Visit note: assembly cell for small metal parts

The customer places small machined parts from a conveyor into fixtures, by hand today. They want a four-axis SCARA robot with its mounting plate and a gripper, to work behind guarding. We expect to sell 600 a year at a middle price.

**Work**
- Reach 800 mm, and work in to 300 mm from the shoulder axis on both sides. The shoulder turns 180° each way, the tool at least one full turn each way.
- Lift 200 mm. The nests lie 60 mm above the stand's top.
- Payload at the tool flange, gripper included: 2.4 kg at full speed, 8.4 kg at most at reduced speed.
- Full speed: shoulder 400°/s, elbow 600°/s, lift 1,100 mm/s, tool 2,000°/s.
- Repeatability 0.02 mm at the tool axis.
- Parts weigh up to 150 g and are 5 to 20 mm wide. The robot must report whether a nest is filled.

**Fitting in**
- The stand has four M12 screws from below on a 120 mm circle. The foot must stay within a 280 mm circle.
- Height up to 950 mm above the stand. Mass up to 55 kg with plate and gripper.
- Tools fit ISO 9409-1-31.5-4-M5.
- 200 V servo supply, 24 V, and air at 6 bar. A separate controller cabinet makes the category 1 stop to IEC 60204-1.

**Conditions**
- Dry workshop dust, no wash-down.
- No cable or hose may run outside between base and tool flange, because a second robot shares the space.
- If power or air fails, neither the load nor the part may drop.
- After a month unplugged it must still know its position.

**Our side**
We are a machine builder. There is money for a few small hard moulds, none for large ones. Assembly is by hand at benches.

The designer's answer:

**What the arm has to carry**

The worst static case is the arm stretched to 800 mm with 8.4 kg. The worst dynamic case is full speed with 2.4 kg. I estimate 8.5 kg for the first arm, 16 kg for the forearm with its drives and 1.5 kg for the quill, the hollow shaft that lifts and turns the tool. Stretched, with 2.4 kg and the shoulder's own rotor, that is about 10 kg m² at the shoulder.

**Lift at the wrist, not at the column**

One layout raises the whole arm on a column. With the load that is 8.5 + 16 + 1.5 + 8.4 = 34.4 kg, or 337 N just to hold it. A quill at the wrist lifts only 9.9 kg, or 97 N. At 1,100 mm/s the small moving mass wins, so shoulder and elbow turn level and need no brakes against gravity.

The links are 380 and 420 mm. Working at 300 mm from the shoulder then takes 136° at the elbow. Links of 300 and 500 mm would need 146°. I allow ±142°, which reaches in to 263 mm.

**Two hollow joints without backlash**

A planetary gearbox with 3 arcmin of play would let the tool wander 0.0009 × 800 = 0.7 mm. That rules it out at the shoulder. Both joints get hollow strain wave reducers, 50:1, with a frameless motor on the same axis and the cables through the middle.

- Shoulder: 400°/s is 3,333 rpm at the motor. The motor's 2.4 N m × 50 = 120 N m before losses, above the reducer's rated 76 N m. The 216 N m peak on 10 kg m² gives about 22 rad/s², so full speed takes about a third of a second.
- Elbow: 600°/s is 5,000 rpm. 1.4 × 50 = 70 N m before losses, against 39 N m rated. The 98 N m peak moves about 2.7 kg m², rotor included, and reaches full speed in about 0.3 s.

The lift's peak is limited to 500 N, because at 420 mm it already tilts the elbow's bearing with 210 N m, before the forearm's own weight. At the shoulder, 500 N × 0.8 m plus the arm's own weight makes about 505 N m. I expect that reducer's bearing to take 580 N m; the supplier must confirm both bearings. With both joints at full speed, stretched, the forearm also pulls outward with 16 × (0.38 × 7² + 0.2 × 17.5²) = 1,280 N, some 0.3 m above the shoulder's bearing. That adds about 380 N m, and the raised quill with 2.4 kg pulls with 3.9 × 147 = 570 N, which adds about 80 N m more. With all the weights that makes about 600 N m before the lift even accelerates, so the controller must slow the arm there; the elbow's bearing needs the same sum. On the stand's 120 mm circle, 0.55 m below the forearm's pull, all this loads one M12 with about 1,070 / 0.12 = 8.9 kN, where an 8.8 screw has a proof load of 49 kN.

**Stops beyond a full turn**

The shoulder's hard stops stand at ±183°, which a fixed lug cannot give. A steel dog therefore slides 56° each way in a groove in the base, and a lug under the arm takes it along. The elbow's stop block stays in place and acts at ±143°.

Both work against acetal buffers of 8 × 10 mm section. Peak shoulder torque presses one with 216 / 0.0765 = 2.8 kN, or 35 MPa. A full-speed crash brings about ½ × 10 × 7² = 250 J and crushes a buffer, which is then replaced.

**One shaft that lifts and turns**

The quill is a bought 25 mm ball screw spline with 25 mm lead and an 18 mm bore. Its screw nut lifts and its spline nut turns.

- Lift: a 200 W servo drives through a 28:40 belt. 2π × 0.64 × 1.43 / 0.025 = 230 N, about 205 N after losses, against 97 N of weight. Full speed is about 3,770 rpm at the motor.
- Roll: a 100 W servo, a 5:1 gearbox and an 18:54 belt make 15:1. That gives 0.32 × 15 = 4.8 N m, about 4.3 N m after losses. Gripper and part stay under 0.01 kg m², so reaching 2,000°/s in 0.1 s takes 3.5 N m. The gearbox's play is divided by three at the quill.

The quill holds its height only if both nuts are held, so both motors have spring-applied brakes. When the tool turns, the controller turns the screw nut with it.

**Castings, and where moulds pay**

Base, first arm, forearm frame and hood are sand cast in A356. The hood alone is over 570 mm long, and the budget has no mould of that size. Sand casting asks for draft and for openings that let the core out. In the first arm the same openings give access to the reducers' screws and are then closed by lids.

The first arm's beam has 6 mm walls. Near the elbow it is about 102 × 48 mm and carries about 290 N m. Even if the curved underside halves a box's 25 cm³ section modulus, the stress is about 23 MPa, against some 60 MPa in fatigue for sand-cast A356-T6.

The shoulder lid, quill cap and belt cover are small enough to mould in PC-ABS. Shafts, motor housings and tubes are turned, and brackets and sheet covers are laser cut. All covers sit on gaskets, and V-rings close both joints.

**Cables that twist instead of bending**

One harness rises through both joints, clipped on each side of them. Between the clips its elements lie loose, none over 3 mm, and each twists by itself. The shoulder has 380 mm free, so 180 / 0.38 = 474°/m. The elbow has 398 mm, or 357°/m.

The tool's two hoses and six wires loop through the tall cap and down the quill. Over 690 mm, 400° of roll makes 580°/m. I take 600°/m as the limit, to be tested.

**Gripper**

A bought two-jaw air gripper hangs under an angle plate, with a photoelectric sensor behind the plate's front leg. The pads open to 24 mm and close to 4 mm. At 140 N a jaw and a friction of 0.6 they hold 2 × 0.6 × 140 = 168 N. Oily, at 0.1, that is 28 N, against 0.15 × 147 = 22 N with both joints at full speed. The valve closes the jaws when it has no current, and its non-return inlet keeps the air in. Springs of at least 20 N a jaw keep them closed when that air has leaked away.

I allow 20 g for the springs. With a leg as wide as the plate, that would use up all that a 150 g part leaves at full speed. The leg is therefore cut to 35 mm beside the sensor, which saves 104 g.

**Assembly and service**

Each joint drive is built and closed on the bench. The shoulder drive goes into the base, the arm onto it, and the forearm with its own drive onto the arm. Quill, motors and belts follow, then the harness, already tested with its connector plate.

A 6 mm key in milled notches sets shoulder and elbow to zero, and a 4 mm pin sets the roll. Eight screws from below free the hood for access to the lift's belt, the valve and the board. The roll's belt lies under its own cover, held by four screws.

**Check against the brief**

- Reach: met, 800 mm, and in to 263 mm on both sides. Shoulder ±180° and tool ±400°: met; the cables' life at these twists is to be tested.
- Lift: met, 200 mm. The fingertips go down to 43 mm above the stand.
- Payload: 2.4 kg at full speed and 8.4 kg at 65 % arm speed: the drives suffice by calculation, the joint bearings are still to be confirmed. Gripper, plate and sensor weigh an estimated 2.15 kg, which leaves 250 g for a part at full speed. A 150 g part fits with 100 g to spare; the finished tool must be weighed.
- Speeds: met by calculation on all four axes, if the suppliers confirm the usual limits: the reducers turn at 3,333 and 5,000 rpm of 4,800 and 5,600, the servos at up to 5,000 of 6,000. Stretched, with the quill raised, shoulder and elbow must not both run at full speed, to spare the shoulder's bearing.
- Supplies: met, with motors for 200 V, brakes, valve and sensors for 24 V and a gripper for 6 bar.
- Repeatability 0.02 mm: to be tested.
- Part width 5 to 20 mm: met, 4 to 24 mm. Nest report: the sensor and its line are there; whether it tells a shiny 5 mm part from its nest is to be tested.
- Stand and tool flange patterns: met. The flange is 62 mm across where the standard has 40 mm, so tools must centre in its recess. Whether the customer has any that centre on the outside must be asked. Foot: met, 246 mm; the cable plugs stand out further behind it.
- Height: met, 863 mm. Mass: met, about 48.5 kg estimated.
- Nothing outside between base and flange: met. Two short sensor leads run at the gripper, one of them up to the flange's socket.
- Dust: covers and joints are sealed, but the quill is bare, and a gap of 0.7 mm stays open round its lower pulley. To be tested.
- Power failure: the quill with 8.4 kg puts about 0.27 N m on the lift's 1.3 N m brake and 0.03 N m on the roll's 0.32 N m brake, met. Trapped air leaks, and with air alone the part would drop in the end, so springs keep the gripper's jaws closed. Machined parts can be oily, so I take a friction of only 0.1: each pad then needs 0.15 × 9.81 / (2 × 0.1) = 7.4 N. With an estimated 10 N for the drag of the piston seals that makes 17.4 N, and each spring gives at least 20 N: met by calculation. The hold on springs alone is to be tested.
- Category 1 stop: to be tested with the cabinet.
- Position after a month: met. A 2.6 Ah cell feeds the turn counters of shoulder and elbow; at an estimated 30 µA that is over nine years, before the cell's own ageing. The encoders of lift and roll need no cell.
- Three small moulds: met. 600 a year at benches: the hours for each robot are still to be worked out. Price: not costed, which must be done before release.

Weak spots, all still open:
- The roll motor sits in a closed forearm and can only work in bursts. Its heat over the customer's cycle must be worked out; if it is too much, the motor must be larger.
- If the quill falls freely with 8.4 kg, 20 J go into an 8 mm rubber bumper, at an estimated 5 kN on average and more at the peak. The bumper is then replaced, but 5 kN × 0.42 m also tilts the elbow's bearing with 2.1 kN m, ten times what the lift's peak does: not met. The bumpers need a much longer stroke, to be worked out for both joints' bearings. A hand under the tool would be crushed, so the brake release button must stay dead unless the phases of both quill motors are proved shorted, which lets the quill sink instead of fall, and so also when the power plug is off: not met. The button takes its 24 V from the forearm board, whatever state the phases are in. It needs a supply of its own, which loops through the power plug and which the cabinet switches on only after that proof. All 17 pins of that plug are taken, so its pins, the proving circuit and the board's input have to be worked out. How fast the quill sinks must be measured.
- The buffers need a crash test.
- There is no lifting eye, so the folded arm must be slung in straps until it is bolted down. Nearly 50 kg can slip or unfold in them, so a safe lift is not met: the castings need threaded seats for eye bolts, and a bracket must lock the arm folded. Where the eyes must sit for a level lift, and where the bracket can hold both links, has to be worked out.

The model that follows has neither the safe release button, the longer bumpers nor the seats and bracket for lifting, and these changes hold up its release.

design.py (build123d, millimetres) builds the pieces and their assembly, and ends with product, the parts list, where each made piece names the folder of its shop programs. Its other words: bodies: what moves as one, the first standing still; joins: how the copies of a body hold; joints: a tree, each at 0 in the pose drawn; stops: copies that meet at the end of a range; couples: gears, screws, belts and cables; followers: pushed along until they touch; order: each copy with the way it comes from, and how far; show: about six seconds of the product at work; stands: false if it is held, hung or bolted down; mounted: what a wall, door or bench holds; pushed: stays until it is moved on; yearly: how many are made in a year; spec: the ratings, loads, sizes and flows of such a product; drives: what moves each axis; tools: tool points with their payload; unit: two parts of one bought reducer or screw; harnesses: wires and cables with their ends, holds and runs, cut to length. Part 1 of 4:

FILE: design.py
"""Four-axis enclosed SCARA robot, 800 mm reach, 200 mm stroke, with its mounting plate and gripper; it works behind guarding.

Castings and covers are drawn about the axis of their link, x along the link, z from the underside of the mounting plate.
Joint drive pieces are drawn about their axis, z from the reducer's seat toward the motor.
"""

import functools
import math
from types import SimpleNamespace

from build123d import *


# Axes
ARM_LENGTH, FOREARM_LENGTH = 380, 420
BASE_ANGLE, ELBOW_ANGLE, ROLL_ANGLE = 45, -120, 8
J1_RANGE, J2_RANGE, J4_RANGE = 180, 142, 400
STROKE, STROKE_LEFT, OVERTRAVEL = 200, 120, 2  # the working lift, what is left of it upward, and the way on to each bumper
LIFT_RANGE = [STROKE_LEFT - STROKE - OVERTRAVEL, STROKE_LEFT + OVERTRAVEL]

# Base
PLATE_D, PLATE_T = 246, 20
BASE_TOP, BASE_TOP_D, BASE_DRAFT = 238, 178, 1.5
FOOT_PCD, FOOT_PLAN, FOOT_T, FOOT_FACING = 210, (24, 120, 42, 16), 16, 80
PANEL_X, PANEL_W, PANEL_TOP = -96, 78, 142  # pad of the connector plate
SIDE_PAD_Y, SIDE_PAD_W, SIDE_PAD_H = -95, 50, 12  # a pad on the rim of the first arm's skirt, over a rib of the base

# First arm
ARM_PARTING, HEAD_RIM, LID_SLOPE = 422, 458, 3  # the head's rim: its height on the axis, and its fall toward the beam
# z, rear, front, half width, fullness of the rear
HEAD_ROWS = [(240, -89, 89, 89, 2), (266, -95, 90, 89.5, 2.05), (292, -112, 91, 90, 2.25), (318, -127, 92, 90.5, 2.5), (344, -133, 93, 91, 2.7),
             (370, -137, 94, 91.5, 2.8), (396, -140, 97, 92, 2.9), (ARM_PARTING, -142, 103, 92.5, 3)]
HEAD_TOP, HEAD_RUN_OUT = (-139, 101, 87, 3), (9, -138, 100, 84, 3)  # the outline at the rim, and where the flanks would run out over it
HEAD_PAD = [(370, -134, 21), (ARM_PARTING, -150, 24), (470, -139.5, 22)]  # wedge on the head's rear: z, x, half width
# The lid: a rounded edge, a shoulder, and a raised drop between the screws that runs out toward the front.
# rear end, widest place, front end, half width, fullness of the rear, height at the rear and at the front, lean of the skin
LID_ROWS = [(HEAD_TOP[0], 0, *HEAD_TOP[1:], 0, 0, 0), (-138.5, 0, 100.5, 86.5, 3, 6, 3.5, 14), (-135, -4, 98, 83, 2.9, 14, 7, 62), (-123, -40, 86, 69, 2.3, 16, 7.5, 72),
            (-118, -54, 80, 63, 2.1, 24, 9, 50), (-112, -56, 76, 57, 2.1, 33, 12, 68), (-96, -48, 62, 46, 2.1, 36, 21, 79), (-74, -32, 38, 30, 2, 38.5, 28, 85),
            (-50, -24, 8, 12, 2, 38, 32.5, 89)]
# x, half width, underside, top
BEAM_ROWS = [(50, 74, 306, 442), (80, 71, 339, 442), (110, 68, 358, 442), (140, 65, 369, 442), (170, 62, 377, 442), (200, 59, 383, 442),
             (230, 56, 388, 442), (260, 54, 391, 442), (290, 52, 393, 442), (320, 50, 394, 442), (350, 49, 395, 442)]
BEAM_BEVEL, HEAD_BLEND, ELBOW_BLEND = 22, 10, 6
ELBOW_D, ELBOW_BOTTOM, ELBOW_TOP, ELBOW_DRAFT = 145, 390, 455, 1.2

# Forearm
FORE_PLAN = (-90, 482, 85, 57)  # rear, nose, their radii, at the seam
FORE_FLOOR, SEAM, FORE_DRAFT, FORE_ROUND = 485, 550, 2, 16
GASKET_T, GASKET_FREE, GASKET_IN, SPACER_D = 1, 1.5, 0.5, 9  # foam gaskets: squeezed onto steel spacers, as cut, set in under a moulded rim; the spacers
SHIM_D, SEAL_T, SEAL_FREE = 6, 0.8, 1  # the spacers under cap and belt cover; rubber gaskets of the two round covers: squeezed, as cut
HOOD_RIM = SEAM + GASKET_T
CREASE = [(-90, 568), (-52, 582), (19, 598), (90, 604), (170, 600), (255, 593), (370, 577), (420, 567), (450, 558), (482, 556)]  # x, z
LEDGE = [(-90, 644), (0, 648), (75, 647), (173, 638), (273, 623), (382, 596), (430, 582), (482, 572)]
CROWN = [(-100, 652), (0, 662), (100, 663), (205, 653), (300, 635), (382, 608), (440, 589), (495, 576)]
BUMP_SIDE, BUMP_TOP, BUMP_BEVEL = 682, 703, 20
RAMP_FOOT, RAMP_ANGLE, RAMP_HALF = (100, 663), 35, 52
LAMP_AT, BUTTON_AT, BUTTON_BOSS_D = (0, 0), (66, -38), 40
TOWER_PLAN, TOWER_FOOT, TOWER_TOP, TOWER_DRAFT = (305, 471, 40, 51), 560, 678, 3.5
CAP_SEAM, CAP_SHOULDER, CAP_TOP, CAP_APEX = 658, 815, 862, 386
CAP_FOOT_PLAN, CAP_TOP_PLAN = (327, 452, 25, 27), (333, 449, 22, 25)
RIB_W, RIB_H, RIB_TOP = 22, 4, 572  # pad on the nose
TOWER_BLEND, CAP_BLEND = [(-3.6, -0.8), (-2, 0.9), (-0.8, 3), (0.5, 8)], 5  # round the tower's foot: inset, height over the hood; radius at the cap's foot
COVER_PLAN, COVER_BOTTOM = (272, 478, 45, 54), 452
COVER_TAIL, COVER_WAIST, COVER_ROUND = 82, 25, 8  # the belt cover is a drum with a narrower tail; the front hood screws pass its waist

# Joint drives: hollow strain wave unit, frameless motor, rear bearing
J1 = SimpleNamespace(size=32, flange_d=147, flange_t=11, pcd=132, m=5, body_d=115, depth=32.5, out_z=25, input_z=39.5, bore=36, shaft_d=44, out_d=97, out_pcd=72,
                     in_d=54, in_pcd=45, in_m=4, stator_d=100, stack=15, winding=6, gap_d=75, rotor_bore=63, slots=24, poles=28,
                     journal=60, bearing_d=78, bearing_w=10, housing_d=121, hollow=53, tube_bore=30, collar_d=39, seal=110, seal_w=7)
J2 = SimpleNamespace(size=25, flange_d=115, flange_t=9, pcd=102, m=4, body_d=90, depth=27.5, out_z=21, input_z=33.5, bore=29, shaft_d=35, out_d=76, out_pcd=57,
                     in_d=42, in_pcd=35.5, in_m=3, stator_d=85, stack=13, winding=5.5, gap_d=63, rotor_bore=53, slots=18, poles=20,
                     journal=50, bearing_d=65, bearing_w=7, housing_d=94, hollow=42.5, tube_bore=24, collar_d=31, seal=90, seal_w=6)
REDUCTION, AIR_GAP, HOUSING_FLANGE, OUTPUT_FLOOR, PILOT = 50, 0.6, 8, 12, 3
SHORT_POST, MID_POST = 12, 30  # M3 standoffs of the boards
UNIT_SCREWS, CLOCK_ANGLE, CLOCK_PIN, CLOCK_HOLE = (15, 165), 75, (4, 12), (4.2, 6)  # two screws close each drive, a dowel clocks it in its casting
OUTPUT_PIN_HOLE = 7  # a second dowel stands half in each reducer's output, and clocks the first arm by a radial slot so deep
DOWEL_FLOAT = 1.5  # a slot that clocks on a dowel is so much longer than wide
BEARING_LIP, WAVE_ROOM, WAVE_T, WAVES = 2, 2, 0.5, 4  # the rear bearing's outer ring floats on a wave washer
# A snap ring holds the inner ring against that washer. It has no lugs, and so clears the outer ring: wall, thickness, gap; depth and width of its DIN 471 groove
SNAP_RING, SNAP_GROOVE = (5, 2, 8), (1.5, 2.15)
# One code disc serves both joints: 128 poles of 1.5 mm on the master track, the nonius track inside it, the sensor between the two
CODE_DISC, MASTER_R, SENSOR_R = (48, 66, 2), 128 * 1.5 / (2 * math.pi), 28.8
SENSOR_T, SENSOR_GAP, RING_WALL, RING_SCREWS = 0.9, 0.5, 3, (225, 315)  # the gap is set with a feeler gauge and kept by two set screws
for j in (J1, J2):
    j.head_z = j.m + 0.4 - j.flange_t  # floor of the flange's counterbores
    j.stack_z = j.input_z + 6
    j.lip_z = j.stack_z + j.stack + j.winding + 2
    j.bearing_z = j.lip_z + BEARING_LIP + WAVE_ROOM
    j.end_z = j.bearing_z + j.bearing_w + 1
    j.groove_d, j.groove_z = j.journal - 2 * SNAP_GROOVE[0], j.bearing_z + j.bearing_w
    j.hub_z = j.groove_z + SNAP_RING[1] + 1
    j.ring_top = j.end_z + SHORT_POST - SENSOR_T - SENSOR_GAP
    j.tube_ends = -j.out_z - OUTPUT_FLOOR, j.end_z + SHORT_POST - 1
    j.lead_r = (j.stator_d + j.gap_d) / 4 + 1.5
J1_SEAT = BASE_TOP + HOUSING_FLANGE
J1_FACE = J1_SEAT + J1.out_z
J2_FACE = ELBOW_TOP - PILOT
J2_SEAT = J2_FACE + J2.out_z
ENCODER_BOARD, ENCODER_HOLES = (-8, 19, 50), [(10, -20), (10, 20)]  # inner edge, outer edge, length; from the sensor
# Rubber-lined steel clips to DIN 3016 hold the harness on both sides of each joint
CLIP_W, CLIP_T, CLIP_WALL, CLIP_LEGS = 9, 0.6, 2, 1.3  # the band's width and thickness, band and lining together, both legs together
ARM_CLIP, LEAD_CLIP = (11, 14), (5.5, 10)  # bore, way from the cable to the screw
# Bent steel brackets carry the clips. x of the toe, of the riser's middle and of the clips' face; z of the knee and of the clips
CABLE_BRACKET = SimpleNamespace(t=2, wide=40, toe=-52, riser=-36, face=-CLIP_WALL - ARM_CLIP[0] / 2, knee=50, clips=[88], clip=ARM_CLIP, holes=[(-45.5, -11), (-45.5, 11)])
HEAD_BRACKET = SimpleNamespace(t=3, wide=40, toe=-64, riser=-43, face=CABLE_BRACKET.face, knee=86, clips=[136], clip=ARM_CLIP, holes=[(-57, -12), (-57, 12)])
HOSE_GUIDE = SimpleNamespace(t=2, wide=30, toe=30, riser=44, face=45, knee=None, clips=[12, 55], clip=LEAD_CLIP, holes=[])
BRACKET_ROUND, BRACKET_TIE, GUIDE_FOOT = 4, (-13, 65), (13, 48)  # corners; y and z of the head bracket's tie slot; the hose guide's foot
BRACKET_SHIFT = 85  # the span of the harness's arch over the elbow
CABLE_BUSH = (1.5, 3, 10)  # wall, lip, length in the tube
BARB, BARB_AT = 0.6, 7  # the bush's snap ring: over the tube's bore, behind its mouth

# Hard stops: the head of a steel block meets a lug of the upper casting; its tongue lies in a groove of the lower one, between two acetal buffers.
# These spring back from the drives' peak torque (35 MPa) and from slow overruns. A crash at full speed upsets one of them by a third, at 8 to 12 kN,
# while the head keeps it down: 256 J in 20 degrees at the shoulder, 147 J in 15 at the elbow. It is then replaced.
STOP_W, STOP_H, STOP_WAY, STOP_GAP = 9, 26, 10.6, 0.5  # the head's width and top, the width of its way, its play up and down
TONGUE_W, STOP_SEAT, STOP_SUNK = 10, 10.4, 12  # the tongue's width, the groove's width and depth
BUFFER_W, BUFFER_T = 8, 10
# r, seat_r: radii of head and groove. In degrees: half, tongue: to their end centres; buffer: its length; past: beyond the range; travel: free, each way
ELBOW_STOP = SimpleNamespace(r=63, seat_r=60, half=22, tongue=4, buffer=46, past=1, travel=0)
DOG = SimpleNamespace(r=79, seat_r=76.5, half=38, tongue=12, buffer=60, past=3, travel=56)  # it slides in grease, which allows more than a full turn

# Mastering: a 6 mm gauge key lies in a pair of notches when J1 or J2 is at zero. A 4 mm pin through the spline pulley into the frame sets J4,
# and a 10 mm gauge block between that pulley's nose and the tool flange sets the top of the lift.
ZERO_KEY, ZERO_PIN, ZERO_PIN_AT, ZERO_PIN_DEEP = 6, 4, (36.5, 0), 8

# Walls, openings and fastenings
CLEAR = {3: 3.4, 4: 4.5, 5: 5.5, 6: 6.6, 10: 11, 12: 13.5}
PITCH = {3: 0.5, 4: 0.7, 5: 0.8, 6: 1, 8: 1.25, 10: 1.5}
BASE_WALL, BASE_DECK, BASE_OPENING, FLOOR_D, FLOOR_PCD, FLOOR_DEEP, ROUND_COVER_T = 9, 18, 146, 168, 157, 6, 2
DOWEL_PCD, DOWEL_ANGLE, DOWEL_D, DOWEL_DEEP, STAND_PCD, STAND_BORE, PLATE_EDGE = 187, -34.5, 8, 11, 120, 80, 1
PANEL_Z, PANEL_T, PANEL_SIZE, PANEL_WINDOW, PANEL_SCREWS = 90, 3, (76, 100), (54, 76), (64, 88)
POWER, SIGNAL = [SimpleNamespace(at=at, thread=28, pitch=1.5, flange=34, hole=25, screws=(26, 26)) for at in ((10, 21), (-11, -20))]
AIR_AT, EXHAUST_AT = (16, -27), (16, -6)
BASE_EARTHS, PANEL_EARTH, ARM_EARTH, FRAME_EARTH = [(8, -63), (-8, -63)], (-17, 20), (12, -43), (58, 55)  # each on a face bare of paint
EAR, EAR_Y, EAR_FACE = (32, 24, 8), -68, 32  # cast ear for the base's earth screws
ARM_WALL, RIM_T, HEAD_OPENING = 6, 10, (-98, 70, 68, 66)
HEAD_FLOOR = (41, 20)  # the ring that is faced in the head's floor: radius, width
HEAD_STRIP = HEAD_BRACKET.toe - 1.5 + HEAD_FLOOR[1] / 2  # x of the strip that is faced for the bracket's foot
LID_WALL, LID_WELLS = 3, [(-117, 22), (86, 12)]  # x and diameter of the lid's screw wells
LID_WELL_ROUND, LID_BOSS_ROUND = 1.5, 1.2  # round the wells' mouths, and round their bosses inside
ELBOW_ROOM, ELBOW_OPENING, ELBOW_LID, ELBOW_RECESS, ELBOW_PCD, ELBOW_ROUND = 126, 96, 118, 5, 107, 12
ELBOW_CEILING, CLIP_BOSS_D, CLIP_BOSS_Z = 67, 11, 410  # the faced part of the elbow's ceiling, and the boss that hangs beside it for the harness's clip
NECK_BOTTOM, FRAME_WALL, FRAME_FLOOR, J2_BOSS_TOP = ELBOW_TOP + 2, 7, 490, 495
HOOD_WALL, HOOD_SCREWS, HOOD_SCREW_SEAT = 4.5, [(x, s * y) for x, y in ((102, 68), (240, 59), (383, 50), (-39, 69)) for s in (1, -1)], 512
NOTCH_W, NOTCH_OUT = 14, (2, 16)  # the notch under each hood screw: width, its end centres outboard of the screw
TOWER_OPENING, CAP_WALL, CAP_SCREWS = (332, 447, 21, 24), 2.5, [(321, 0), (425, 34), (425, -34)]
COVER_TOP, COVER_WALL, COVER_SCREWS = FORE_FLOOR - 1, 2.5, [(286, 0), (332, 27), (332, -27), (471, 0)]
COVER_RIM, COVER_WELL, COVER_BOSS, PULLEY_WAY = COVER_TOP - GASKET_T, 6.2, 10.5, 36
BOARD_X, BOARD_SIZE, BOARD_HOLES, BOARD_PAD, BOARD_T = 101, (66, 84), (56, 74), 501, 1.6
CELL_X, CELL_PEGS = 23.5, (6, 23.25, 2.6)  # the AA holder on the forearm board, and its two pegs: x, y, hole

# Quill and its nuts
QUILL_D, QUILL_BORE, LEAD, QUILL_BOTTOM, QUILL_LENGTH, QUILL_PLAIN = 25, 18, 25, 287, 421, 40
NUT_D, NUT_FLANGE, NUT_PCD, NUT_INNER, NUT_INNER_PCD = 66, 86, 75, 52, 43
NUT_BALL, NUT_BALLS, NUT_TRACK, NUT_ROWS = 4.8, 24, 54.4, (-2, -23)  # two ball rows carry each nut
SPLINE_SEAT, SPLINE_FLANGE_T, SPLINE_BODY, SPLINE_BOTTOM, SPLINE_LENGTH = 490, 7, 40, 468, 71
SCREW_SEAT, SCREW_FLANGE_T, SCREW_BODY, SCREW_TOP, SCREW_LENGTH = 577, 8, 30, 599, 58
CARRIER_FOOT, CARRIER_FLAT = 504, 41
COLLAR_D, COLLAR_T, COLLAR_SCREW, BUMPER_D, BUMPER_T, SLIT = 38, 8, 15.5, 38, 8, 2
GROMMET_Z, GROMMET_T = 1, 6  # the rubber grommet in the quill's lower mouth
CIRCLIP_Z, CIRCLIP_GROOVE = QUILL_LENGTH - 3, (23.9, 1.3)  # DIN 471 groove behind the stop collar
LOCK_Z, LOCK_DOG = 13, (5.5, 4)  # the dog point of the tool flange's M8 screw enters a cross hole near the quill's end

# Belt drives, 5 mm round-tooth pitch
BELT_PITCH, BELT_BACK, BELT_LAND = 5, 1.17, 0.57
GROOVE_R, GROOVE_DEPTH, GROOVE_FLANK, TIP_R = 1.56, 2.2, 6, 0.48  # HTD 5M pulley groove
J3_BELT_W, J4_BELT_W = 9, 15
J3_TEETH, J4_TEETH = (28, 40, 120), (18, 54, 70)  # motor pulley, nut pulley, belt
J3_CENTRES, J4_CENTRES = 214.8, 79.8
J3_BELT_Z, J4_BELT_Z = 601.5, 468.5
NOSE_D, NOSE_BOTTOM, NOSE_GAP, UPSTAND = 54, 452, 0.7, 7  # the spline pulley's nose turns in an upstand of the cover, which keeps belt dust in
J3_MOTOR_X, J4_MOTOR_X = FOREARM_LENGTH - J3_CENTRES, FOREARM_LENGTH - J4_CENTRES
J3_SERVO = SimpleNamespace(frame=60, pilot=50, pcd=70, shaft=14, out=30, length=97, relief=13, socket_y=11)
J4_SERVO = SimpleNamespace(frame=40, pilot=30, pcd=46, shaft=8, out=25, length=101, relief=9.5, socket_y=7)
GEARBOX = SimpleNamespace(frame=42, pilot=35, pcd=50, shaft=14, out=30, length=50, ratio=5, parting=-22)  # parting: where its input ends inside
CLAMP_HUB, CLAMP_SCREW = (22, 10), (-7.5, 4.5, -41)  # the gearbox's input clamps the motor's shaft
KEY, KEY_Z, KEYWAY, PULLEY_HUB = (5, 16), 19, (3, 2.3), 26  # DIN 6885 key: width and length, its middle, depths in shaft and hub
MOTOR_EAR, MOTOR_SOCKET, BRAKE_SOCKET = 6, (12, 32), 18  # socket mouths: out of the frame, behind the flange
MOTOR_PLATE, MOTOR_NOTCH, MOTOR_SLOTS, TIE_SLOTS, LEAD_TIE = (100, 86, 4), (32, 44), (80, 70), (44, 72), 8
MOTOR_PAD, MOTOR_SEAT, GEAR_PLATE_X, GEAR_PLATE_MORE = 493, 590, 314, 2
STAND_POST, STAND_WALL, STAND_WALLS_APART, STAND_WALL_TOP, STAND_RIB_TOP = 12, 4, 74, 576, 540  # the cast stand of the lift motor
VALVE_SIZE, VALVE_Z, VALVE_SCREWS, VALVE_GRIP, VALVE_PORT = (15, 22, 42), 520, (7, 35), 10, (-9, 4.5, 50)

# Tool flange (ISO 9409-1-31.5-4-M5) and gripper
FLANGE_Z, FLANGE_H, FLANGE_D, FLANGE_RIM, FLANGE_PCD, FLANGE_RECESS, FLANGE_PIN = 260, 62, 50, (62, 6), 31.5, 20, 5
FLANGE_SCREW, FLANGE_CLAMP = 17.5, 20  # clamp screw from the axis, length of the slit part
TOOL_SOCKET = SimpleNamespace(x=-24, z=17, thread=8, pitch=1, back=6, flats=10, collar=3, front=10, facing=12, plug=(11, 30))  # M8 to IEC 61076-2-104, behind the flange
SWITCH_LEAD, SWITCH_GROMMET = -40, (6, 4)  # the lead of the jaw switches leaves the gripper's back
TOOL_PLATE, TOOL_REAR, TOOL_LEG = (150, 90, 10), -40, 90  # cut from an angle 150 x 100 x 10, whose short leg carries the part sensor
TOOL_FRONT = TOOL_REAR + TOOL_PLATE[0]
GRIPPER, GRIPPER_SCREWS, GRIPPER_PORT = (96, 88, 74), (60, 68), 2
THROTTLE_X, THROTTLE_KNOB, THROTTLE_HOLE = 48, (10, 10), 11  # its knob sets how fast the jaws close
THROTTLE_THREAD, GALLERY_D, GALLERY_Z, CYLINDER_D, CYLINDER_Z = (5, 8), 2.5, (-12, -42), 20, -27
PART_SENSOR_AT, PART_SENSOR_PITCH = (28, -33), 14  # y and z between its two screws
PART_SENSOR, PART_SENSOR_TOP, PART_SOCKET_Z = (16, 26, 40), 5, -50  # its housing, its top over the screws, its socket on the gripper's front
JAW_X, JAW, JAW_STROKE, FINGER = 27, (26, 22, 3), 10, (8, 50)
PAD_T, PAD_LENGTH = 2, 40

UP = (Align.CENTER, Align.CENTER, Align.MIN)
DOWN = (Align.CENTER, Align.CENTER, Align.MAX)
LID_SEAT = Pos(0, 0, HEAD_RIM) * Rot(0, LID_SLOPE, 0)
LID_UP = Plane(LID_SEAT).z_dir


def egg(plan, z, inset=0.0):
    """Two arcs and their common tangents, level at z. plan: rear end, front end, rear radius, front radius."""
    x0, x1, r0, r1 = plan[0] + inset, plan[1] - inset, plan[2] - inset, plan[3] - inset
    lean = math.asin((r0 - r1) / (x1 - r1 - x0 - r0))
    (ax, ay), (bx, by) = [(c + r * math.sin(lean), r * math.cos(lean)) for c, r in ((x0 + r0, r0), (x1 - r1, r1))]
    return Wire([Edge.make_three_point_arc((ax, ay, z), (x0, 0, z), (ax, -ay, z)), Edge.make_line((ax, -ay, z), (bx, -by, z)),
                 Edge.make_three_point_arc((bx, -by, z), (x1, 0, z), (bx, by, z)), Edge.make_line((bx, by, z), (ax, ay, z))])


def tub(plan, z0, z1, draft, corner=0.0, inset=0.0):
    """A drafted body on an egg outline that narrows from z0 to z1, its edge at z1 rounded."""
    solid = Solid.extrude_taper(Face(egg(plan, z0, inset)), (0, 0, z1 - z0), draft) if z1 > z0 else tub(plan, -z0, -z1, draft, 0, inset).mirror(Plane.XY)
    return solid.fillet(corner, solid.edges().group_by(Axis.Z)[-1 if z1 > z0 else 0]) if corner else solid


def blended(a, b, radius, mode=Mode.ADD):
    """Two bodies as one, or the first less the second, with a fillet along the seam where they meet; a seam on z = 0 stays sharp."""
    both = (a.fuse(b) if mode == Mode.ADD else a.cut(b)).solid()
    return both.fillet(radius, [edge for edge in both.edges() if (edge @ 0.5).Z > 1 and all(body.shell().distance_to(edge @ 0.5) < 0.01 for body in (a, b))])


def height(line, x):
    """Height at x of the smooth line through (x, z) points."""
    k = max(0, min(len(line) - 2, sum(p[0] <= x for p in line) - 1))
    (xa, za), (xb, zb) = line[k], line[k + 1]
    sa, sb = [(q[1] - p[1]) / (q[0] - p[0]) * (xb - xa) for p, q in ((line[max(k - 1, 0)], line[k + 1]), (line[k], line[min(k + 2, len(line) - 1)]))]
    t = (x - xa) / (xb - xa)
    return (1 + 2 * t) * (1 - t) ** 2 * za + t * (1 - t) ** 2 * sa + t * t * (3 - 2 * t) * zb + t * t * (t - 1) * sb


def eased(rows):
    """Rows with their corners rounded: for each inner one, five rows along the arc that takes its place."""
    between = lambda a, b, t=0.5: tuple(u + (v - u) * t for u, v in zip(a, b))
    ends = [rows[0], *map(between, rows[1:-2], rows[2:-1]), rows[-1]]
    return [[between(between(start, row, k / 4), between(row, end, k / 4), k / 4) for k in range(5)] for start, row, end in zip(ends, rows[1:], ends[1:])]


def girdle(inset, line, lift=0.0):
    """The forearm's outline, set in, rising and falling along a side line; the flank's draft is included."""
    edges = []
    for k in range(4):
        points = []
        for i in range(13):
            z = height(line, (egg(FORE_PLAN, 0).edges()[k] @ (i / 12)).X) + lift
            points.append(egg(FORE_PLAN, z, inset + (z - HOOD_RIM) * math.tan(math.radians(FORE_DRAFT))).edges()[k] @ (i / 12))
        edges.append(Edge.make_spline(points, parameters=list(range(13))))
    return Wire(edges)


def tower_girdle(hood, inset, lift):
    """The tower's outline, set in, so high over the top of the hood."""
    edges = []
    for k in range(4):
        points = []
        for i in range(9):
            around = lambda z: egg(TOWER_PLAN, z, inset + (z - TOWER_FOOT) * math.tan(math.radians(TOWER_DRAFT))).edges()[k] @ (i / 8)
            plumb = Axis(around(height(CROWN, around(TOWER_FOOT).X)), (0, 0, 1))
            points.append(around(max(point.Z for point, normal in hood.find_intersection_points(plumb)) + lift))
        edges.append(Edge.make_spline(points, parameters=list(range(9))))
    return Wire(edges)


def oval(z, rear, front, half, full, inset=0.0):
    """A level section of the shoulder head: round in front, fuller at the rear."""
    rear, front, half, points = rear + inset, front - inset, half - inset, []
    for k in range(13):
        c, s = math.cos(k * math.pi / 12), math.sin(k * math.pi / 12)
        long, n = (front, 2) if c > 0 else (-rear, full)
        r = (abs(c) ** n + abs(s) ** n) ** (-1 / n)
        points.append((long * r * c, half * r * s))
    ring = [Vector(x, -y, z) for x, y in points[:0:-1]] + [Vector(x, y, z) for x, y in points[:-1]]
    return Wire([Edge.make_spline(ring + ring[:1], [Vector(0, -1, 0) * half * math.pi / 12] * 2, parameters=list(range(25)), scale=False)])


def beam_section(x, half, low, top, wall=0.0):
    """A section of the first arm's beam: a crowned top between two bevels, over a rounded keel."""
    half, low, top, mid = half - wall, low + wall * 1.15, top - wall, ARM_PARTING + 1
    flat = half - BEAM_BEVEL + wall
    keel = [Edge.make_bezier((x, s * half, mid), (x, s * (half - 0.05 * (mid - low)), low), (x, s * half * 0.8, low), (x, 0, low)) for s in (1, -1)]
    return Wire([Edge.make_line((x, half, mid), (x, flat, top - 3)), Edge.make_three_point_arc((x, flat, top - 3), (x, 0, top), (x, -flat, top - 3)),
                 Edge.make_line((x, -flat, top - 3), (x, -half, mid)), keel[1], keel[0].reversed()])


@functools.cache
def head_body(wall=0.0):
    lower = Solid.make_loft([oval(*row, wall) for row in HEAD_ROWS])
    upper = Solid.make_loft([oval(*HEAD_ROWS[-1], wall), LID_SEAT * oval(0, *HEAD_TOP, wall), LID_SEAT * oval(*HEAD_RUN_OUT, wall)])
    pad = [Wire.make_polygon([(x + wall + u, s * (half - wall + u / 4), z) for u, s in ((0, 1), (0, -1), (20, -1), (20, 1))]) for z, x, half in HEAD_PAD]
    return lower.fuse(upper, Solid.make_loft(pad, ruled=True))


@functools.cache
def beam_body(wall=0.0):
    return Solid.make_loft([beam_section(*row, wall) for row in BEAM_ROWS])


def lid_section(rear, widest, front, half, full, high, low, lean, wall):
    fall, lean = (high - low) / (front - rear), math.radians(lean)
    place = Pos(widest, 0, high - fall * (widest - rear) - wall * math.sin(lean)) * Rot(0, math.degrees(math.atan(fall)), 0)
    return place * oval(0, rear - widest, front - widest, half, full, wall * math.cos(lean))


@functools.cache
def lid_body(wall=0.0):
    """The lid's outside, or with wall the room in it; z = 0 is its rim."""
    bands = [[lid_section(*row, wall) for row in arc] for arc in eased(LID_ROWS)]
    return Solid(Shell([Face(bands[0][0]), *[Shell.make_loft(band).face() for band in bands], Face(bands[-1][-1])]))


@functools.cache
def hood_body(wall=0.0, rim=HOOD_RIM, top=CAP_SEAM):
    """The hood's outside, or with wall the room in it."""
    level = lambda z: [(-100, z), (500, z)]
    crease = [] if wall else [girdle(0, CREASE), girdle(2.5, CREASE, 3)]
    flank = 2.5 + wall
    with BuildPart() as hood:
        add(Solid.make_loft([girdle(wall * 1.3, level(rim)), *crease, girdle(flank, LEDGE, -wall / 2), girdle(flank + 3, LEDGE, 4 - wall * 0.7),
                             girdle(flank + 30, LEDGE, 22 - wall * 0.7), girdle(flank + 31, level(BUMP_TOP))], ruled=True))
        with BuildSketch(Plane.XZ):  # the crown falls toward the nose
            with BuildLine():
                crown = Spline([(x, z - wall) for x, z in CROWN])
                Polyline(crown @ 1, (CROWN[-1][0], 750), (CROWN[0][0], 750), crown @ 0)
            make_face()
        extrude(amount=100, both=True, mode=Mode.SUBTRACT)
        if not wall:
            add(Solid.make_loft([egg(TOWER_PLAN, TOWER_FOOT + 1, 1), *[tower_girdle(hood.part, *row) for row in TOWER_BLEND], egg(TOWER_PLAN, CAP_SEAM - 1, 9)], ruled=True))
        with BuildPart():  # raised rear over the elbow's cable loop
            side, plan = 8 + wall, (FORE_PLAN[0], 200, FORE_PLAN[2], 77)
            add(Solid.make_loft([egg(plan, 630, side), egg(plan, BUMP_SIDE - wall * 0.4, side + 1.5), egg(plan, BUMP_TOP - wall, side + BUMP_BEVEL - wall * 0.6)], ruled=True))
            slope = math.radians(RAMP_ANGLE)
            with BuildSketch(Plane((RAMP_FOOT[0], 0, RAMP_FOOT[1]), (0, 1, 0), (math.cos(slope), 0, -math.sin(slope)))):
                half = RAMP_HALF - wall * 0.4
                Polygon((half, -wall), (-half, -wall), (-half - 50, -wall - 45), (-half - 50, -200), (half + 50, -200), (half + 50, -wall - 45), align=None)
            extrude(amount=250, both=True, mode=Mode.INTERSECT)
        with BuildSketch(Plane.XY.offset(BUMP_TOP - 0.5 - wall)):  # boss of the brake release button
            with Locations((BUTTON_AT[0] - 20, BUTTON_AT[1])):
                SlotCenterToCenter(40, BUTTON_BOSS_D - 2 * wall)
        extrude(amount=-48, taper=-4)
        add(tub(TOWER_PLAN, TOWER_FOOT, top, TOWER_DRAFT, inset=wall))
    return hood.part


@functools.cache
def cap_body(wall=0.0):
    """The quill cap's outside with its foot, or with wall the room in it."""
    rear, front, r0, r1 = CAP_TOP_PLAN
    dome = []
    for angle in (0, 10, 20, 30, 40, 50, 60, 70, 78, 84):
        c, s = math.cos(math.radians(angle)), math.sin(math.radians(angle))
        wide = math.sqrt(1 - s ** 3) * (1 - 0.03 * s)
        plan = (CAP_APEX - (CAP_APEX - rear - wall) * c ** 0.8 * (1 - 0.02 * s), CAP_APEX + (front - CAP_APEX - wall) * c * (1 - 0.02 * s), (r0 - wall) * wide, (r1 - wall) * wide)
        dome.append(egg(plan, CAP_SHOULDER + (CAP_TOP - CAP_SHOULDER - wall) * s))
    shaft = Solid.make_loft([egg(CAP_FOOT_PLAN, TOWER_TOP - 6, wall), dome[0]])
    foot = CAP_SEAM - bool(wall)
    step = tub(TOWER_PLAN, foot, TOWER_TOP - wall, TOWER_DRAFT, 7 - wall, wall + (foot - TOWER_FOOT) * math.tan(math.radians(TOWER_DRAFT)))
    return blended(step, shaft, CAP_BLEND + wall).fuse(Solid.make_loft(dome))


def circle_of(pcd, count, start=0.0):
    return [(pcd / 2 * math.cos(a), pcd / 2 * math.sin(a)) for a in (math.radians(start + 360 * k / count) for k in range(count))]


def at_angles(r, angles):
    return [circle_of(2 * r, 1, a)[0] for a in angles]


def corners_of(size, x=0.0):
    return [(x + sx * size[0] / 2, sy * size[1] / 2) for sx, sy in ((1, 1), (-1, 1), (-1, -1), (1, -1))]


def on_top(points, z):
    """Places on a face that looks up."""
    return [Pos(x, y, z) for x, y in points]


def beneath(points, z):
    """Places on a face that looks down."""
    return [Pos(x, y, z) * Rot(180, 0, 0) for x, y in points]


def broken(line):
    """A turned outline of (diameter, z) corners; a third number chamfers that corner."""
    out = []
    for k, (d, z, *edge) in enumerate(line):
        for other in (line[k - 1], line[(k + 1) % len(line)]) if edge else ():
            share = edge[0] / math.hypot((other[0] - d) / 2, other[1] - z)
            out.append((d + (other[0] - d) * share, z + (other[1] - z) * share))
        out += [] if edge else [(d, z)]
    return out


def half_section(line):
    return Face(Wire.make_polygon([(d / 2, 0, z) for d, z in broken(line)]))


def ring_section(bore, d, z0, z1, edge=0.3):
    return half_section([(bore, z0, edge), (d, z0, edge), (d, z1, edge), (bore, z1, edge)])


def recess(d0, d1, z0, z1):
    return half_section([(d0, z0), (d1, z0), (d1, z1), (d0, z1)])


def tapped(m, depth):
    """A blind tapped hole, with its tap drill three pitches deeper."""
    core, end = m - PITCH[m], depth + 3 * PITCH[m]
    return Solid.revolve(half_section([(0, 0), (m, 0), (m, -depth), (core, -depth), (core, -end), (0, -end - 0.18 * core)]), 360, Axis.Z)


def boss(x, y, d, z0, z1, draft=2):
    """A round boss, d across at z0, that widens by its draft toward z1."""
    return Solid.make_cone(d / 2, d / 2 + abs(z1 - z0) * math.tan(math.radians(draft)), abs(z1 - z0), Plane((x, y, z0), z_dir=(0, 0, z1 - z0)))


def arc_slot(r, half, wide, place=Pos()):
    """A round-ended arc about the place's axis, with its middle on +x and its end centres half degrees to each side."""
    with BuildSketch(Plane(place)) as slot:
        SlotArc(Edge.make_circle(r, start_angle=-half, end_angle=half), wide)
    return slot.sketch


def buffer_screws(stop):
    """A screw holds each buffer down at its end of the groove."""
    return at_angles(stop.seat_r, [s * (stop.travel + stop.tongue + stop.buffer) for s in (1, -1)])


def stop_grooves(stop, reach, lower, upper):
    """The groove under a stop block and the way over it, for a joint that turns so far each way: radius, half angle, width, floor."""
    way_half = reach + stop.past - stop.travel + stop.half - math.degrees((STOP_WAY - STOP_W) / 2 / stop.r)
    return (stop.seat_r, stop.travel + stop.tongue + stop.buffer, STOP_SEAT, lower), (stop.r, way_half, STOP_WAY, upper * Pos(0, 0, STOP_H + STOP_GAP))


def zero_notch(floor, cutter=0.0):
    """The gauge key's notch, open toward the +x of its floor, whose origin lies on the casting's skin."""
    with BuildSketch(Plane(floor)) as notch:
        SlotCenterToCenter(ZERO_KEY, ZERO_KEY - cutter)
    return notch.sketch


def dowel_slot(floor, d, cutter=0.0):
    """A slot that holds a dowel sideways only; its length lies along the x of its floor."""
    with BuildSketch(Plane(floor)) as slot:
        SlotCenterToCenter(DOWEL_FLOAT, d + 0.02 - cutter)
    return slot.sketch


DOG_FLOOR, ELBOW_STOP_FLOOR = Pos(0, 0, BASE_TOP - STOP_SUNK) * Rot(0, 0, 180), Pos(0, 0, ELBOW_TOP - STOP_SUNK)
DOG_SEAT, DOG_WAY = stop_grooves(DOG, J1_RANGE, DOG_FLOOR, DOG_FLOOR)
ELBOW_STOP_SEAT, ELBOW_STOP_WAY = stop_grooves(ELBOW_STOP, J2_RANGE, Pos(ARM_LENGTH, 0, 0) * ELBOW_STOP_FLOOR, ELBOW_STOP_FLOOR)
BASE_NOTCH, SKIRT_NOTCH = [Pos(0, SIDE_PAD_Y, z) * Rot(0, 0, -90) for z in (BASE_TOP - ZERO_KEY, HEAD_ROWS[0][0] + ZERO_KEY)]
ELBOW_NOTCH, NECK_NOTCH = [Pos(x - ELBOW_D / 2, 0, z) * Rot(0, 0, 180) for x, z in ((ARM_LENGTH, ELBOW_TOP - ZERO_KEY), (0, NECK_BOTTOM + ZERO_KEY))]
OUTPUT_PINS = [Pos(x, 0, z) * Rot(0, 0, angle) * Pos(j.out_pcd / 2, 0) for j, x, z, angle in ((J1, 0, J1_FACE, 180 - CLOCK_ANGLE), (J2, ARM_LENGTH, J2_FACE, CLOCK_ANGLE))]
OUTPUT_SLOTS = [place * Pos(0, 0, s * OUTPUT_PIN_HOLE) for place, s in zip(OUTPUT_PINS, (1, -1))]
PANEL = Plane((PANEL_X, 0, PANEL_Z), (0, -1, 0), (-1, 0, 0))
FEET = circle_of(FOOT_PCD, 4, 45)
DOWELS = circle_of(DOWEL_PCD, 2, DOWEL_ANGLE)
FOOT_SLOT = Pos(*DOWELS[1], PLATE_T + DOWEL_DEEP) * Rot(0, 0, DOWEL_ANGLE)
LID_SCREWS = [(x, 0) for x, d in LID_WELLS]
CLIP_BOSS = (ARM_LENGTH - 39, ARM_CLIP[1])
ELBOW_SCREWS = [(ARM_LENGTH + x, y) for x, y in circle_of(ELBOW_PCD, 4, 45)]
CARRIER_SCREWS = circle_of(NUT_PCD, 6, 30)
PULLEY_SCREWS = circle_of(NUT_INNER_PCD, 6)


# ---------------------------------------------------------------- base

def make_mounting_plate():
    with BuildPart() as plate:
        Cylinder(PLATE_D / 2, PLATE_T, align=UP)
        Hole(STAND_BORE / 2)
        chamfer(plate.edges().filter_by(GeomType.CIRCLE), PLATE_EDGE)
        for places, d in ((FEET, 10), (DOWELS, DOWEL_D), (circle_of(STAND_PCD, 4), 12)):  # the stand's four M12 come from below
            with Locations(places):
                Hole(d / 2)
    return plate.part


def base_outside(stock=0.0):
    """The base's skin; stock is the machining allowance."""
    low, lean = PLATE_T - stock, math.tan(math.radians(BASE_DRAFT))
    with BuildPart() as base:
        add(boss(0, 0, BASE_TOP_D - 2 * stock * lean, BASE_TOP + stock, low, BASE_DRAFT))
        with BuildSketch(Plane((0, SIDE_PAD_Y + 10, BASE_TOP + stock))):
            RectangleRounded(SIDE_PAD_W, 20, 3)
        extrude(amount=low - BASE_TOP - stock, taper=-1.2)
        fillet([base.edges().sort_by_distance((s * SIDE_PAD_W / 2, SIDE_PAD_Y + 12, BASE_TOP / 2))[0] for s in (1, -1)], 3)
        with PolarLocations(0, 4, 45):
            add(tub(FOOT_PLAN, low, PLATE_T + FOOT_T + 2, BASE_DRAFT, 3, -stock * lean))
        with BuildSketch(Plane.XY.offset(PANEL_TOP)):
            with Locations((PANEL_X - 1.5 + 20, 0)):
                RectangleRounded(40, PANEL_W, 3)
        extrude(amount=low - PANEL_TOP, taper=-1.2)
    return base.part


def base_room(past=0.0):
    """The core; past is the length of its prints."""
    deck, wide, ledge = BASE_TOP - BASE_DECK, BASE_TOP_D - 2 * BASE_WALL, EAR_FACE + EAR[2]
    with BuildPart() as room:
        revolve(half_section([(0, PLATE_T - past), (BASE_OPENING, PLATE_T - past), (BASE_OPENING, ledge), (wide + 10, ledge, 4),
                              (wide, deck, 10), (J1.housing_d - 6, deck), (J1.housing_d - 6, BASE_TOP + past), (0, BASE_TOP + past)]))
        with BuildSketch(Plane((0, EAR_Y, ledge))):
            RectangleRounded(*EAR[:2], 6)
        extrude(amount=-EAR[2] - 1.5, mode=Mode.SUBTRACT)
    return room.part


EAR_CUT = (20, EAR_Y + 6)  # the cut that faces the ear: width and length between centres, y


def make_base():
    with BuildPart() as base:
        add(base_outside())
        add(base_room(), mode=Mode.SUBTRACT)
        revolve(half_section([(0, BASE_TOP - BASE_DECK), (J1.housing_d, BASE_TOP - BASE_DECK), (J1.housing_d, BASE_TOP - 1), (J1.housing_d + 2, BASE_TOP), (0, BASE_TOP)]), mode=Mode.SUBTRACT)
        with Locations(on_top(circle_of(J1.pcd, 12), BASE_TOP)):
            add(tapped(J1.m, 12.5), mode=Mode.SUBTRACT)
        with Locations(on_top(at_angles(J1.pcd / 2, [180 - CLOCK_ANGLE]), BASE_TOP)):
            Cylinder(CLOCK_HOLE[0] / 2, CLOCK_HOLE[1], align=DOWN, mode=Mode.SUBTRACT)
        extrude(arc_slot(*DOG_SEAT), STOP_SUNK, (0, 0, 1), mode=Mode.SUBTRACT)
        with Locations([DOG_FLOOR * p for p in on_top(buffer_screws(DOG), 0)]):
            add(tapped(3, 7), mode=Mode.SUBTRACT)
        extrude(zero_notch(BASE_NOTCH), ZERO_KEY, (0, 0, 1), mode=Mode.SUBTRACT)
        with BuildSketch(Plane((0, EAR_CUT[1], EAR_FACE))):
            SlotCenterToCenter(EAR_CUT[0], EAR_CUT[0])
        extrude(amount=-3, mode=Mode.SUBTRACT)
        with Locations(on_top(BASE_EARTHS, EAR_FACE)):
            Cylinder(2, EAR[2], align=UP, mode=Mode.SUBTRACT)
        with Locations((0, 0, PLATE_T)):
            Cylinder(FLOOR_D / 2, FLOOR_DEEP, align=UP, mode=Mode.SUBTRACT)
        with Locations(beneath(circle_of(FLOOR_PCD, 4, 45), PLATE_T + FLOOR_DEEP)):
            add(tapped(4, 9.5), mode=Mode.SUBTRACT)
        with Locations(on_top(FEET, PLATE_T + FOOT_T)):
            Cylinder(CLEAR[10] / 2, FOOT_T, align=DOWN, mode=Mode.SUBTRACT)
        with Locations(on_top(circle_of(FOOT_PCD - 20 + FOOT_FACING, 4, 45), PLATE_T + FOOT_T)):  # the feet are faced for their screws
            Cylinder(FOOT_FACING / 2, 4, align=UP, mode=Mode.SUBTRACT)
        with Locations((*DOWELS[0], PLATE_T)):
            Cylinder(DOWEL_D / 2, DOWEL_DEEP, align=UP, mode=Mode.SUBTRACT)
        extrude(dowel_slot(FOOT_SLOT, DOWEL_D), DOWEL_DEEP, (0, 0, -1), mode=Mode.SUBTRACT)
        with BuildSketch(PANEL):  # the pad is faced from the feet up
            with Locations((0, 2)):
                Rectangle(PANEL_W + 12, PANEL_SIZE[1] + 6)
        extrude(amount=8, mode=Mode.SUBTRACT)
        with BuildSketch(PANEL):
            RectangleRounded(*PANEL_WINDOW, 8)
        extrude(amount=-22, mode=Mode.SUBTRACT)
        with Locations([PANEL.location * p for p in on_top(corners_of(PANEL_SCREWS), 0)]):
            add(tapped(4, 10), mode=Mode.SUBTRACT)
    return base.part


def round_cover(d, pcd):
    with BuildPart() as cover:
        Cylinder(d / 2 - 0.5, ROUND_COVER_T, align=UP)
        with Locations(circle_of(pcd, 4, 45)):
            Hole(CLEAR[4] / 2)
    return cover.part


def round_gasket(d, pcd, opening):
    with BuildPart() as gasket:
        Cylinder(d / 2 - 0.5, SEAL_FREE, align=UP)
        Hole(opening / 2 + 0.5)
        with Locations(circle_of(pcd, 4, 45)):
            Hole(CLEAR[4] / 2)
    return gasket.part


def make_base_floor():
    return round_cover(FLOOR_D, FLOOR_PCD)


def make_floor_gasket():
    return round_gasket(FLOOR_D, FLOOR_PCD, BASE_OPENING)


SOCKET_HOLES = [(s.at[0] + u, s.at[1] + v) for s in (POWER, SIGNAL) for u, v in corners_of(s.screws)]


def make_connector_plate():
    with BuildPart() as plate:
        with BuildSketch():
            RectangleRounded(*PANEL_SIZE, 5)
        extrude(amount=PANEL_T)
        for places, d in ((corners_of(PANEL_SCREWS), CLEAR[4]), ([POWER.at], POWER.hole), ([SIGNAL.at], SIGNAL.hole), (SOCKET_HOLES, 3), ([AIR_AT, EXHAUST_AT], 10), ([PANEL_EARTH], 4)):
            with Locations(places):
                Hole(d / 2)
    return plate.part


def make_connector_gasket():
    with BuildPart() as gasket:
        with BuildSketch():
            RectangleRounded(*PANEL_SIZE, 5)
            RectangleRounded(*PANEL_WINDOW, 8, mode=Mode.SUBTRACT)
            with Locations(corners_of(PANEL_SCREWS)):
                Circle(SPACER_D / 2 + 0.1, mode=Mode.SUBTRACT)
        extrude(amount=GASKET_FREE)
    return gasket.part


# ---------------------------------------------------------------- joint drives

def housing_outline(j):
    """Outside from the flange to the bearing's end, then the bores back to the flange. The lip draws the bearing off when the housing is pulled."""
    shoulder, floor, lip = j.stack_z + j.stack, j.lip_z + BEARING_LIP, j.bearing_d - 8
    outside = [(j.flange_d, 0, 0.5), (j.flange_d, HOUSING_FLANGE, 0.5), (j.housing_d - 0.05, HOUSING_FLANGE), (j.housing_d - 0.05, j.end_z, 1)]
    inside = [(j.bearing_d + 0.03, j.end_z, 0.5), (j.bearing_d + 0.03, floor), (lip, floor), (lip, j.lip_z), (j.stator_d - 3, j.lip_z),
              (j.stator_d - 3, shoulder), (j.stator_d + 0.04, shoulder), (j.stator_d + 0.04, j.depth + 1.5, 1), (j.body_d + 0.03, j.depth + 1.5), (j.body_d + 0.03, 0, 0.5)]
    return outside, inside


def encoder_posts(j):
    """The encoder board lies on the +y side of the housing's end."""
    return [(-y, SENSOR_R + x) for x, y in ENCODER_HOLES]


def bracket_holes(j):
    """The shoulder's cable bracket stands on the -x side of its housing, the elbow's on the +x side."""
    return [(x + BRACKET_SHIFT * (j is J2), y) for x, y in CABLE_BRACKET.holes]


def motor_housing(j):
    with BuildPart() as housing:
        revolve(half_section(sum(housing_outline(j), [])))
        for places, d in ((circle_of(j.pcd, 12), CLEAR[j.m]), (at_angles(j.pcd / 2, UNIT_SCREWS), j.m), (at_angles(j.pcd / 2, [CLOCK_ANGLE]), CLOCK_PIN[0])):
            with Locations(places):
                Cylinder(d / 2, HOUSING_FLANGE, align=UP, mode=Mode.SUBTRACT)
        with Locations(on_top(encoder_posts(j), j.end_z)):
            add(tapped(3, 7), mode=Mode.SUBTRACT)
        with Locations(on_top(bracket_holes(j), j.end_z)):
            add(tapped(4, 7.5), mode=Mode.SUBTRACT)
        with Locations((0, -j.lead_r, j.end_z)):  # way out for the phase leads
            Cylinder(4.5, j.end_z - j.lip_z + 1, align=DOWN, mode=Mode.SUBTRACT)
    return housing.part


def make_j1_motor_housing():
    return motor_housing(J1)

def make_j2_motor_housing():
    return motor_housing(J2)


def shaft_outline(j):
    start, rotor, top = j.input_z - 4, j.stack_z - 2, j.hub_z + 6
    outside = [(j.rotor_bore + 3, start, 0.5), (j.rotor_bore + 3, rotor), (j.rotor_bore - 0.04, rotor), (j.rotor_bore - 0.04, j.bearing_z),
               (j.journal + 0.01, j.bearing_z), (j.journal + 0.01, j.end_z - 1), (j.journal - 0.03, j.end_z), (j.journal - 0.03, top, 0.8)]  # k5 under the bearing
    inside = [(j.hollow, top, 0.5), (j.hollow, j.input_z + 5), (j.bore, j.input_z + 5), (j.bore, j.input_z), (j.in_d + 0.03, j.input_z), (j.in_d + 0.03, start, 0.5)]
    return outside, inside


def shaft_groove(j):
    """For the snap ring: a diameter clear of the journal, groove diameter, from, to."""
    return j.journal + 1, j.groove_d, j.groove_z, j.groove_z + SNAP_GROOVE[1]


def rotor_shaft(j):
    with BuildPart() as shaft:
        revolve(half_section(sum(shaft_outline(j), [])))
        revolve(recess(*shaft_groove(j)), mode=Mode.SUBTRACT)
        with Locations(circle_of(j.in_pcd, 6)):
            Hole(CLEAR[j.in_m] / 2)
    return shaft.part


def make_j1_rotor_shaft():
    return rotor_shaft(J1)


def make_j2_rotor_shaft():
    return rotor_shaft(J2)


def tube_outline(j):
    """Bonded into the first arm up to its collar; it lines the spinning bore."""
    (start, end), collar = j.tube_ends, -j.out_z - 4
    outside = [(j.bore - 2.04, start, 0.5), (j.bore - 2.04, collar), (j.collar_d, collar), (j.collar_d, collar + 2), (j.bore - 2, collar + 2), (j.bore - 2, end, 0.4)]
    return outside, [(j.tube_bore, end, 0.7), (j.tube_bore, start, 0.7)]


def tube_grooves(j):
    """The bushes snap into these: bore, groove diameter, from, to."""
    return [(j.tube_bore, j.tube_bore + BARB + 0.2, mouth + way * (BARB_AT - 0.2), mouth + way * (BARB_AT + 2.8)) for mouth, way in zip(j.tube_ends, (1, -1))]


def cable_tube(j):
    with BuildPart() as tube:
        revolve(half_section(sum(tube_outline(j), [])))
        for groove in tube_grooves(j):
            revolve(recess(*groove), mode=Mode.SUBTRACT)
    return tube.part


def make_j1_cable_tube():
    return cable_tube(J1)


def make_j2_cable_tube():
    return cable_tube(J2)


def liner_outline(j):
    """z = 0 is the tube's end; the flared lip stands above it."""
    wall, lip, long = CABLE_BUSH
    return ([(j.tube_bore - 0.4, -long), (j.tube_bore + BARB, -BARB_AT - 0.6), (j.tube_bore + BARB, 0), (j.bore - 2.4, 0), (j.bore - 2.4, lip, 0.5)],
            [(j.tube_bore - 2 * wall, lip, 1.5), (j.tube_bore - 2 * wall, -long, 0.5)])


def bush_neck(j):
    return j.tube_bore + BARB, j.tube_bore - 0.1, -BARB_AT, 0


def cable_bush(j):
    with BuildPart() as bush:
        revolve(half_section(sum(liner_outline(j), [])))
        revolve(recess(*bush_neck(j)), mode=Mode.SUBTRACT)
    return bush.part


def make_j1_cable_bush():
    return cable_bush(J1)


def make_j2_cable_bush():
    return cable_bush(J2)


def make_encoder_board():
    inner, outer, length = ENCODER_BOARD
    with BuildPart() as board:
        with Locations(((inner + outer) / 2, 0)):
            Box(outer - inner, length, BOARD_T, align=UP)
        with Locations(ENCODER_HOLES):
            Hole(1.6)
    return board.part


def bracket_line(b):
    """The middle of the sheet as (x, z): foot, riser, and from the knee a crank at 45 degrees to the clips' face."""
    x = b.face - b.t / 2
    crank = [(b.riser, b.knee), (x, b.knee + x - b.riser)] if b.knee else []
    return [(b.toe, b.t / 2), (b.riser, b.t / 2), *crank, (x, b.clips[-1] + CLIP_W)]


def clip_seats(b):
    return [Plane((b.face, 0, z), (0, 1, 0), (1, 0, 0)).location for z in b.clips]


def bent_bracket(b):
    with BuildPart() as bracket:
        with BuildLine(Plane.XZ) as path:
            FilletPolyline(bracket_line(b), radius=1.5 * b.t)
        with BuildSketch(Plane((b.toe, 0, b.t / 2), (0, 1, 0), (1, 0, 0))):
            Rectangle(b.wide, b.t)
        sweep(path=path.line)
        fillet(bracket.edges().filter_by(Axis.Z).group_by(Axis.X)[0] + bracket.edges().filter_by(Axis.X).group_by(Axis.Z)[-1], BRACKET_ROUND)
        with Locations([*on_top(b.holes, b.t), *[seat * Pos(b.clip[1], 0) for seat in clip_seats(b)]]):
            Cylinder(CLEAR[4] / 2, b.t, align=DOWN, mode=Mode.SUBTRACT)
    return bracket.part


def make_cable_bracket():
    return bent_bracket(CABLE_BRACKET)


def make_head_bracket():
    with BuildPart() as bracket:
        add(bent_bracket(HEAD_BRACKET))
        with BuildSketch(Plane.YZ.offset(HEAD_BRACKET.riser)):  # for the earth wire's tie
            with Locations(BRACKET_TIE):
                SlotCenterToCenter(4, 4, rotation=90)
        extrude(amount=HEAD_BRACKET.t, both=True, mode=Mode.SUBTRACT)
    return bracket.part


def make_hose_guide():
    """It stands under two of the screw nut's screws, and leads the tool's hoses and wires up through the belt's loop, behind the pulley."""
    holes = at_angles(NUT_PCD / 2, (-30, 30))
    with BuildPart() as guide:
        add(bent_bracket(HOSE_GUIDE))
        with BuildSketch() as foot:
            with Locations((holes[0][0], 0)):
                Rectangle(*GUIDE_FOOT)
            Circle(NUT_INNER / 2 + 3, mode=Mode.SUBTRACT)
            fillet(foot.vertices(), BRACKET_ROUND)
        extrude(amount=HOSE_GUIDE.t)
        with Locations(holes):
            Hole(CLEAR[5] / 2)
    return guide.part


# ---------------------------------------------------------------- hard stops

def stop_block(stop):
    head, tongue = arc_slot(stop.r, stop.half, STOP_W, Pos(0, 0, STOP_H)), arc_slot(stop.seat_r, stop.tongue, TONGUE_W)
    with BuildPart() as block:
        extrude(tongue, STOP_H, (0, 0, 1))
        extrude(head, STOP_H, (0, 0, -1), mode=Mode.INTERSECT)  # the neck between them
        extrude(tongue, STOP_SUNK - STOP_GAP, (0, 0, 1))
        extrude(head, STOP_H - STOP_SUNK - STOP_GAP, (0, 0, -1))
    return block.part


def make_stop_dog():
    return stop_block(DOG)


def make_elbow_stop():
    return stop_block(ELBOW_STOP)


def stop_buffer(stop):
    """Drawn about the joint's axis: its hollow end takes the tongue on +x, its round end lies in the end of the groove."""
    groove = arc_slot(stop.seat_r, (stop.buffer - 1) / 2, STOP_SEAT - 0.1, Rot(0, 0, (stop.buffer + 1) / 2))
    with BuildPart() as buffer:
        with BuildSketch():
            Circle(stop.seat_r + BUFFER_W / 2)
            Circle(stop.seat_r - BUFFER_W / 2, mode=Mode.SUBTRACT)
            add(groove, mode=Mode.INTERSECT)
            with Locations((stop.seat_r, 0)):
                Circle(TONGUE_W / 2, mode=Mode.SUBTRACT)
        extrude(amount=BUFFER_T)
        with Locations(at_angles(stop.seat_r, [stop.buffer])):
            Hole(CLEAR[3] / 2)
    return buffer.part


def make_stop_buffer():
    return stop_buffer(DOG)


def make_elbow_buffer():
    return stop_buffer(ELBOW_STOP)


# ---------------------------------------------------------------- first arm

def elbow_section(stock=0.0):
    lean = 2 * math.tan(math.radians(ELBOW_DRAFT))
    low, top = ELBOW_BOTTOM, ELBOW_TOP + stock
    face = half_section([(0, low), (ELBOW_D + 1 - lean * (ARM_PARTING - low), low), (ELBOW_D + 1, ARM_PARTING), (ELBOW_D + 1 - lean * (top - ARM_PARTING), top), (0, top)])
    return face.fillet_2d(ELBOW_ROUND, [face.vertices().sort_by_distance((ELBOW_D / 2, 0, low))[0]])


def over_rim(lift):
    """All that lies so far and further over the head's rim."""
    return LID_SEAT * Solid.make_box(320, 240, 40, Plane((-160, -120, lift)))


def arm_outside(stock=0.0):
    elbow = Pos(ARM_LENGTH, 0, 0) * Solid.revolve(elbow_section(stock), 360, Axis.Z)
    rim, y = HEAD_ROWS[0][0], SIDE_PAD_Y
    pad = Wire.make_polygon([(-SIDE_PAD_W / 2, y + u, rim + z) for u, z in ((0, 0), (0, SIDE_PAD_H), (12, SIDE_PAD_H + 24), (12, 0))])
    arm = blended(blended(head_body(), beam_body(), HEAD_BLEND), elbow, ELBOW_BLEND).fuse(Solid.extrude(Face(pad), (SIDE_PAD_W, 0, 0)))
    return arm.cut(over_rim(stock))


def arm_room(past=1.0, stock=0.0):
    """The core: head, beam and elbow, with a print through each opening."""
    floor, ceiling, sill = J1_FACE + OUTPUT_FLOOR + 1.5, J2_FACE - OUTPUT_FLOOR - 1.5, ELBOW_BOTTOM + 13
    with BuildPart() as room:
        add(head_body(ARM_WALL + 1))
        with Locations((0, 0, floor)):
            Box(400, 300, HEAD_RIM - floor, align=UP, mode=Mode.INTERSECT)
        add(over_rim(-RIM_T), mode=Mode.SUBTRACT)
        add(beam_body(ARM_WALL))
        extrude(LID_SEAT * Face(egg(HEAD_OPENING, -RIM_T - 1)), RIM_T + 1 + past, LID_UP)
        with Locations((ARM_LENGTH, 0)):
            add(Solid.revolve(half_section([(0, ELBOW_BOTTOM - past), (ELBOW_OPENING, ELBOW_BOTTOM - past), (ELBOW_OPENING, sill), (ELBOW_ROOM, sill, 3),
                                            (ELBOW_ROOM, ceiling, 11), (0, ceiling)]), 360, Axis.Z))
        add(boss(*CLIP_BOSS, CLIP_BOSS_D, CLIP_BOSS_Z - stock, ceiling + 1, 1.5), mode=Mode.SUBTRACT)
    return room.part


def output_seat(j):
    """Pilot for the reducer's output, relief for its input shaft, and the cable tube's bore, under a face at z = 0."""
    return Solid.revolve(half_section([(0, 0), (j.out_d + 1.04, 0), (j.out_d + 0.04, -0.5), (j.out_d + 0.04, -PILOT), (j.shaft_d + 4, -PILOT), (j.shaft_d + 4, -PILOT - 4),
                                       (j.bore - 2, -PILOT - 4), (j.bore - 2, -20), (0, -20)]), 360, Axis.Z)


SKIRT_BORE, SKIRT_CEILING = J1.flange_d + 4, J1_FACE - PILOT  # room for the reducer; the seal's lip runs on the ceiling
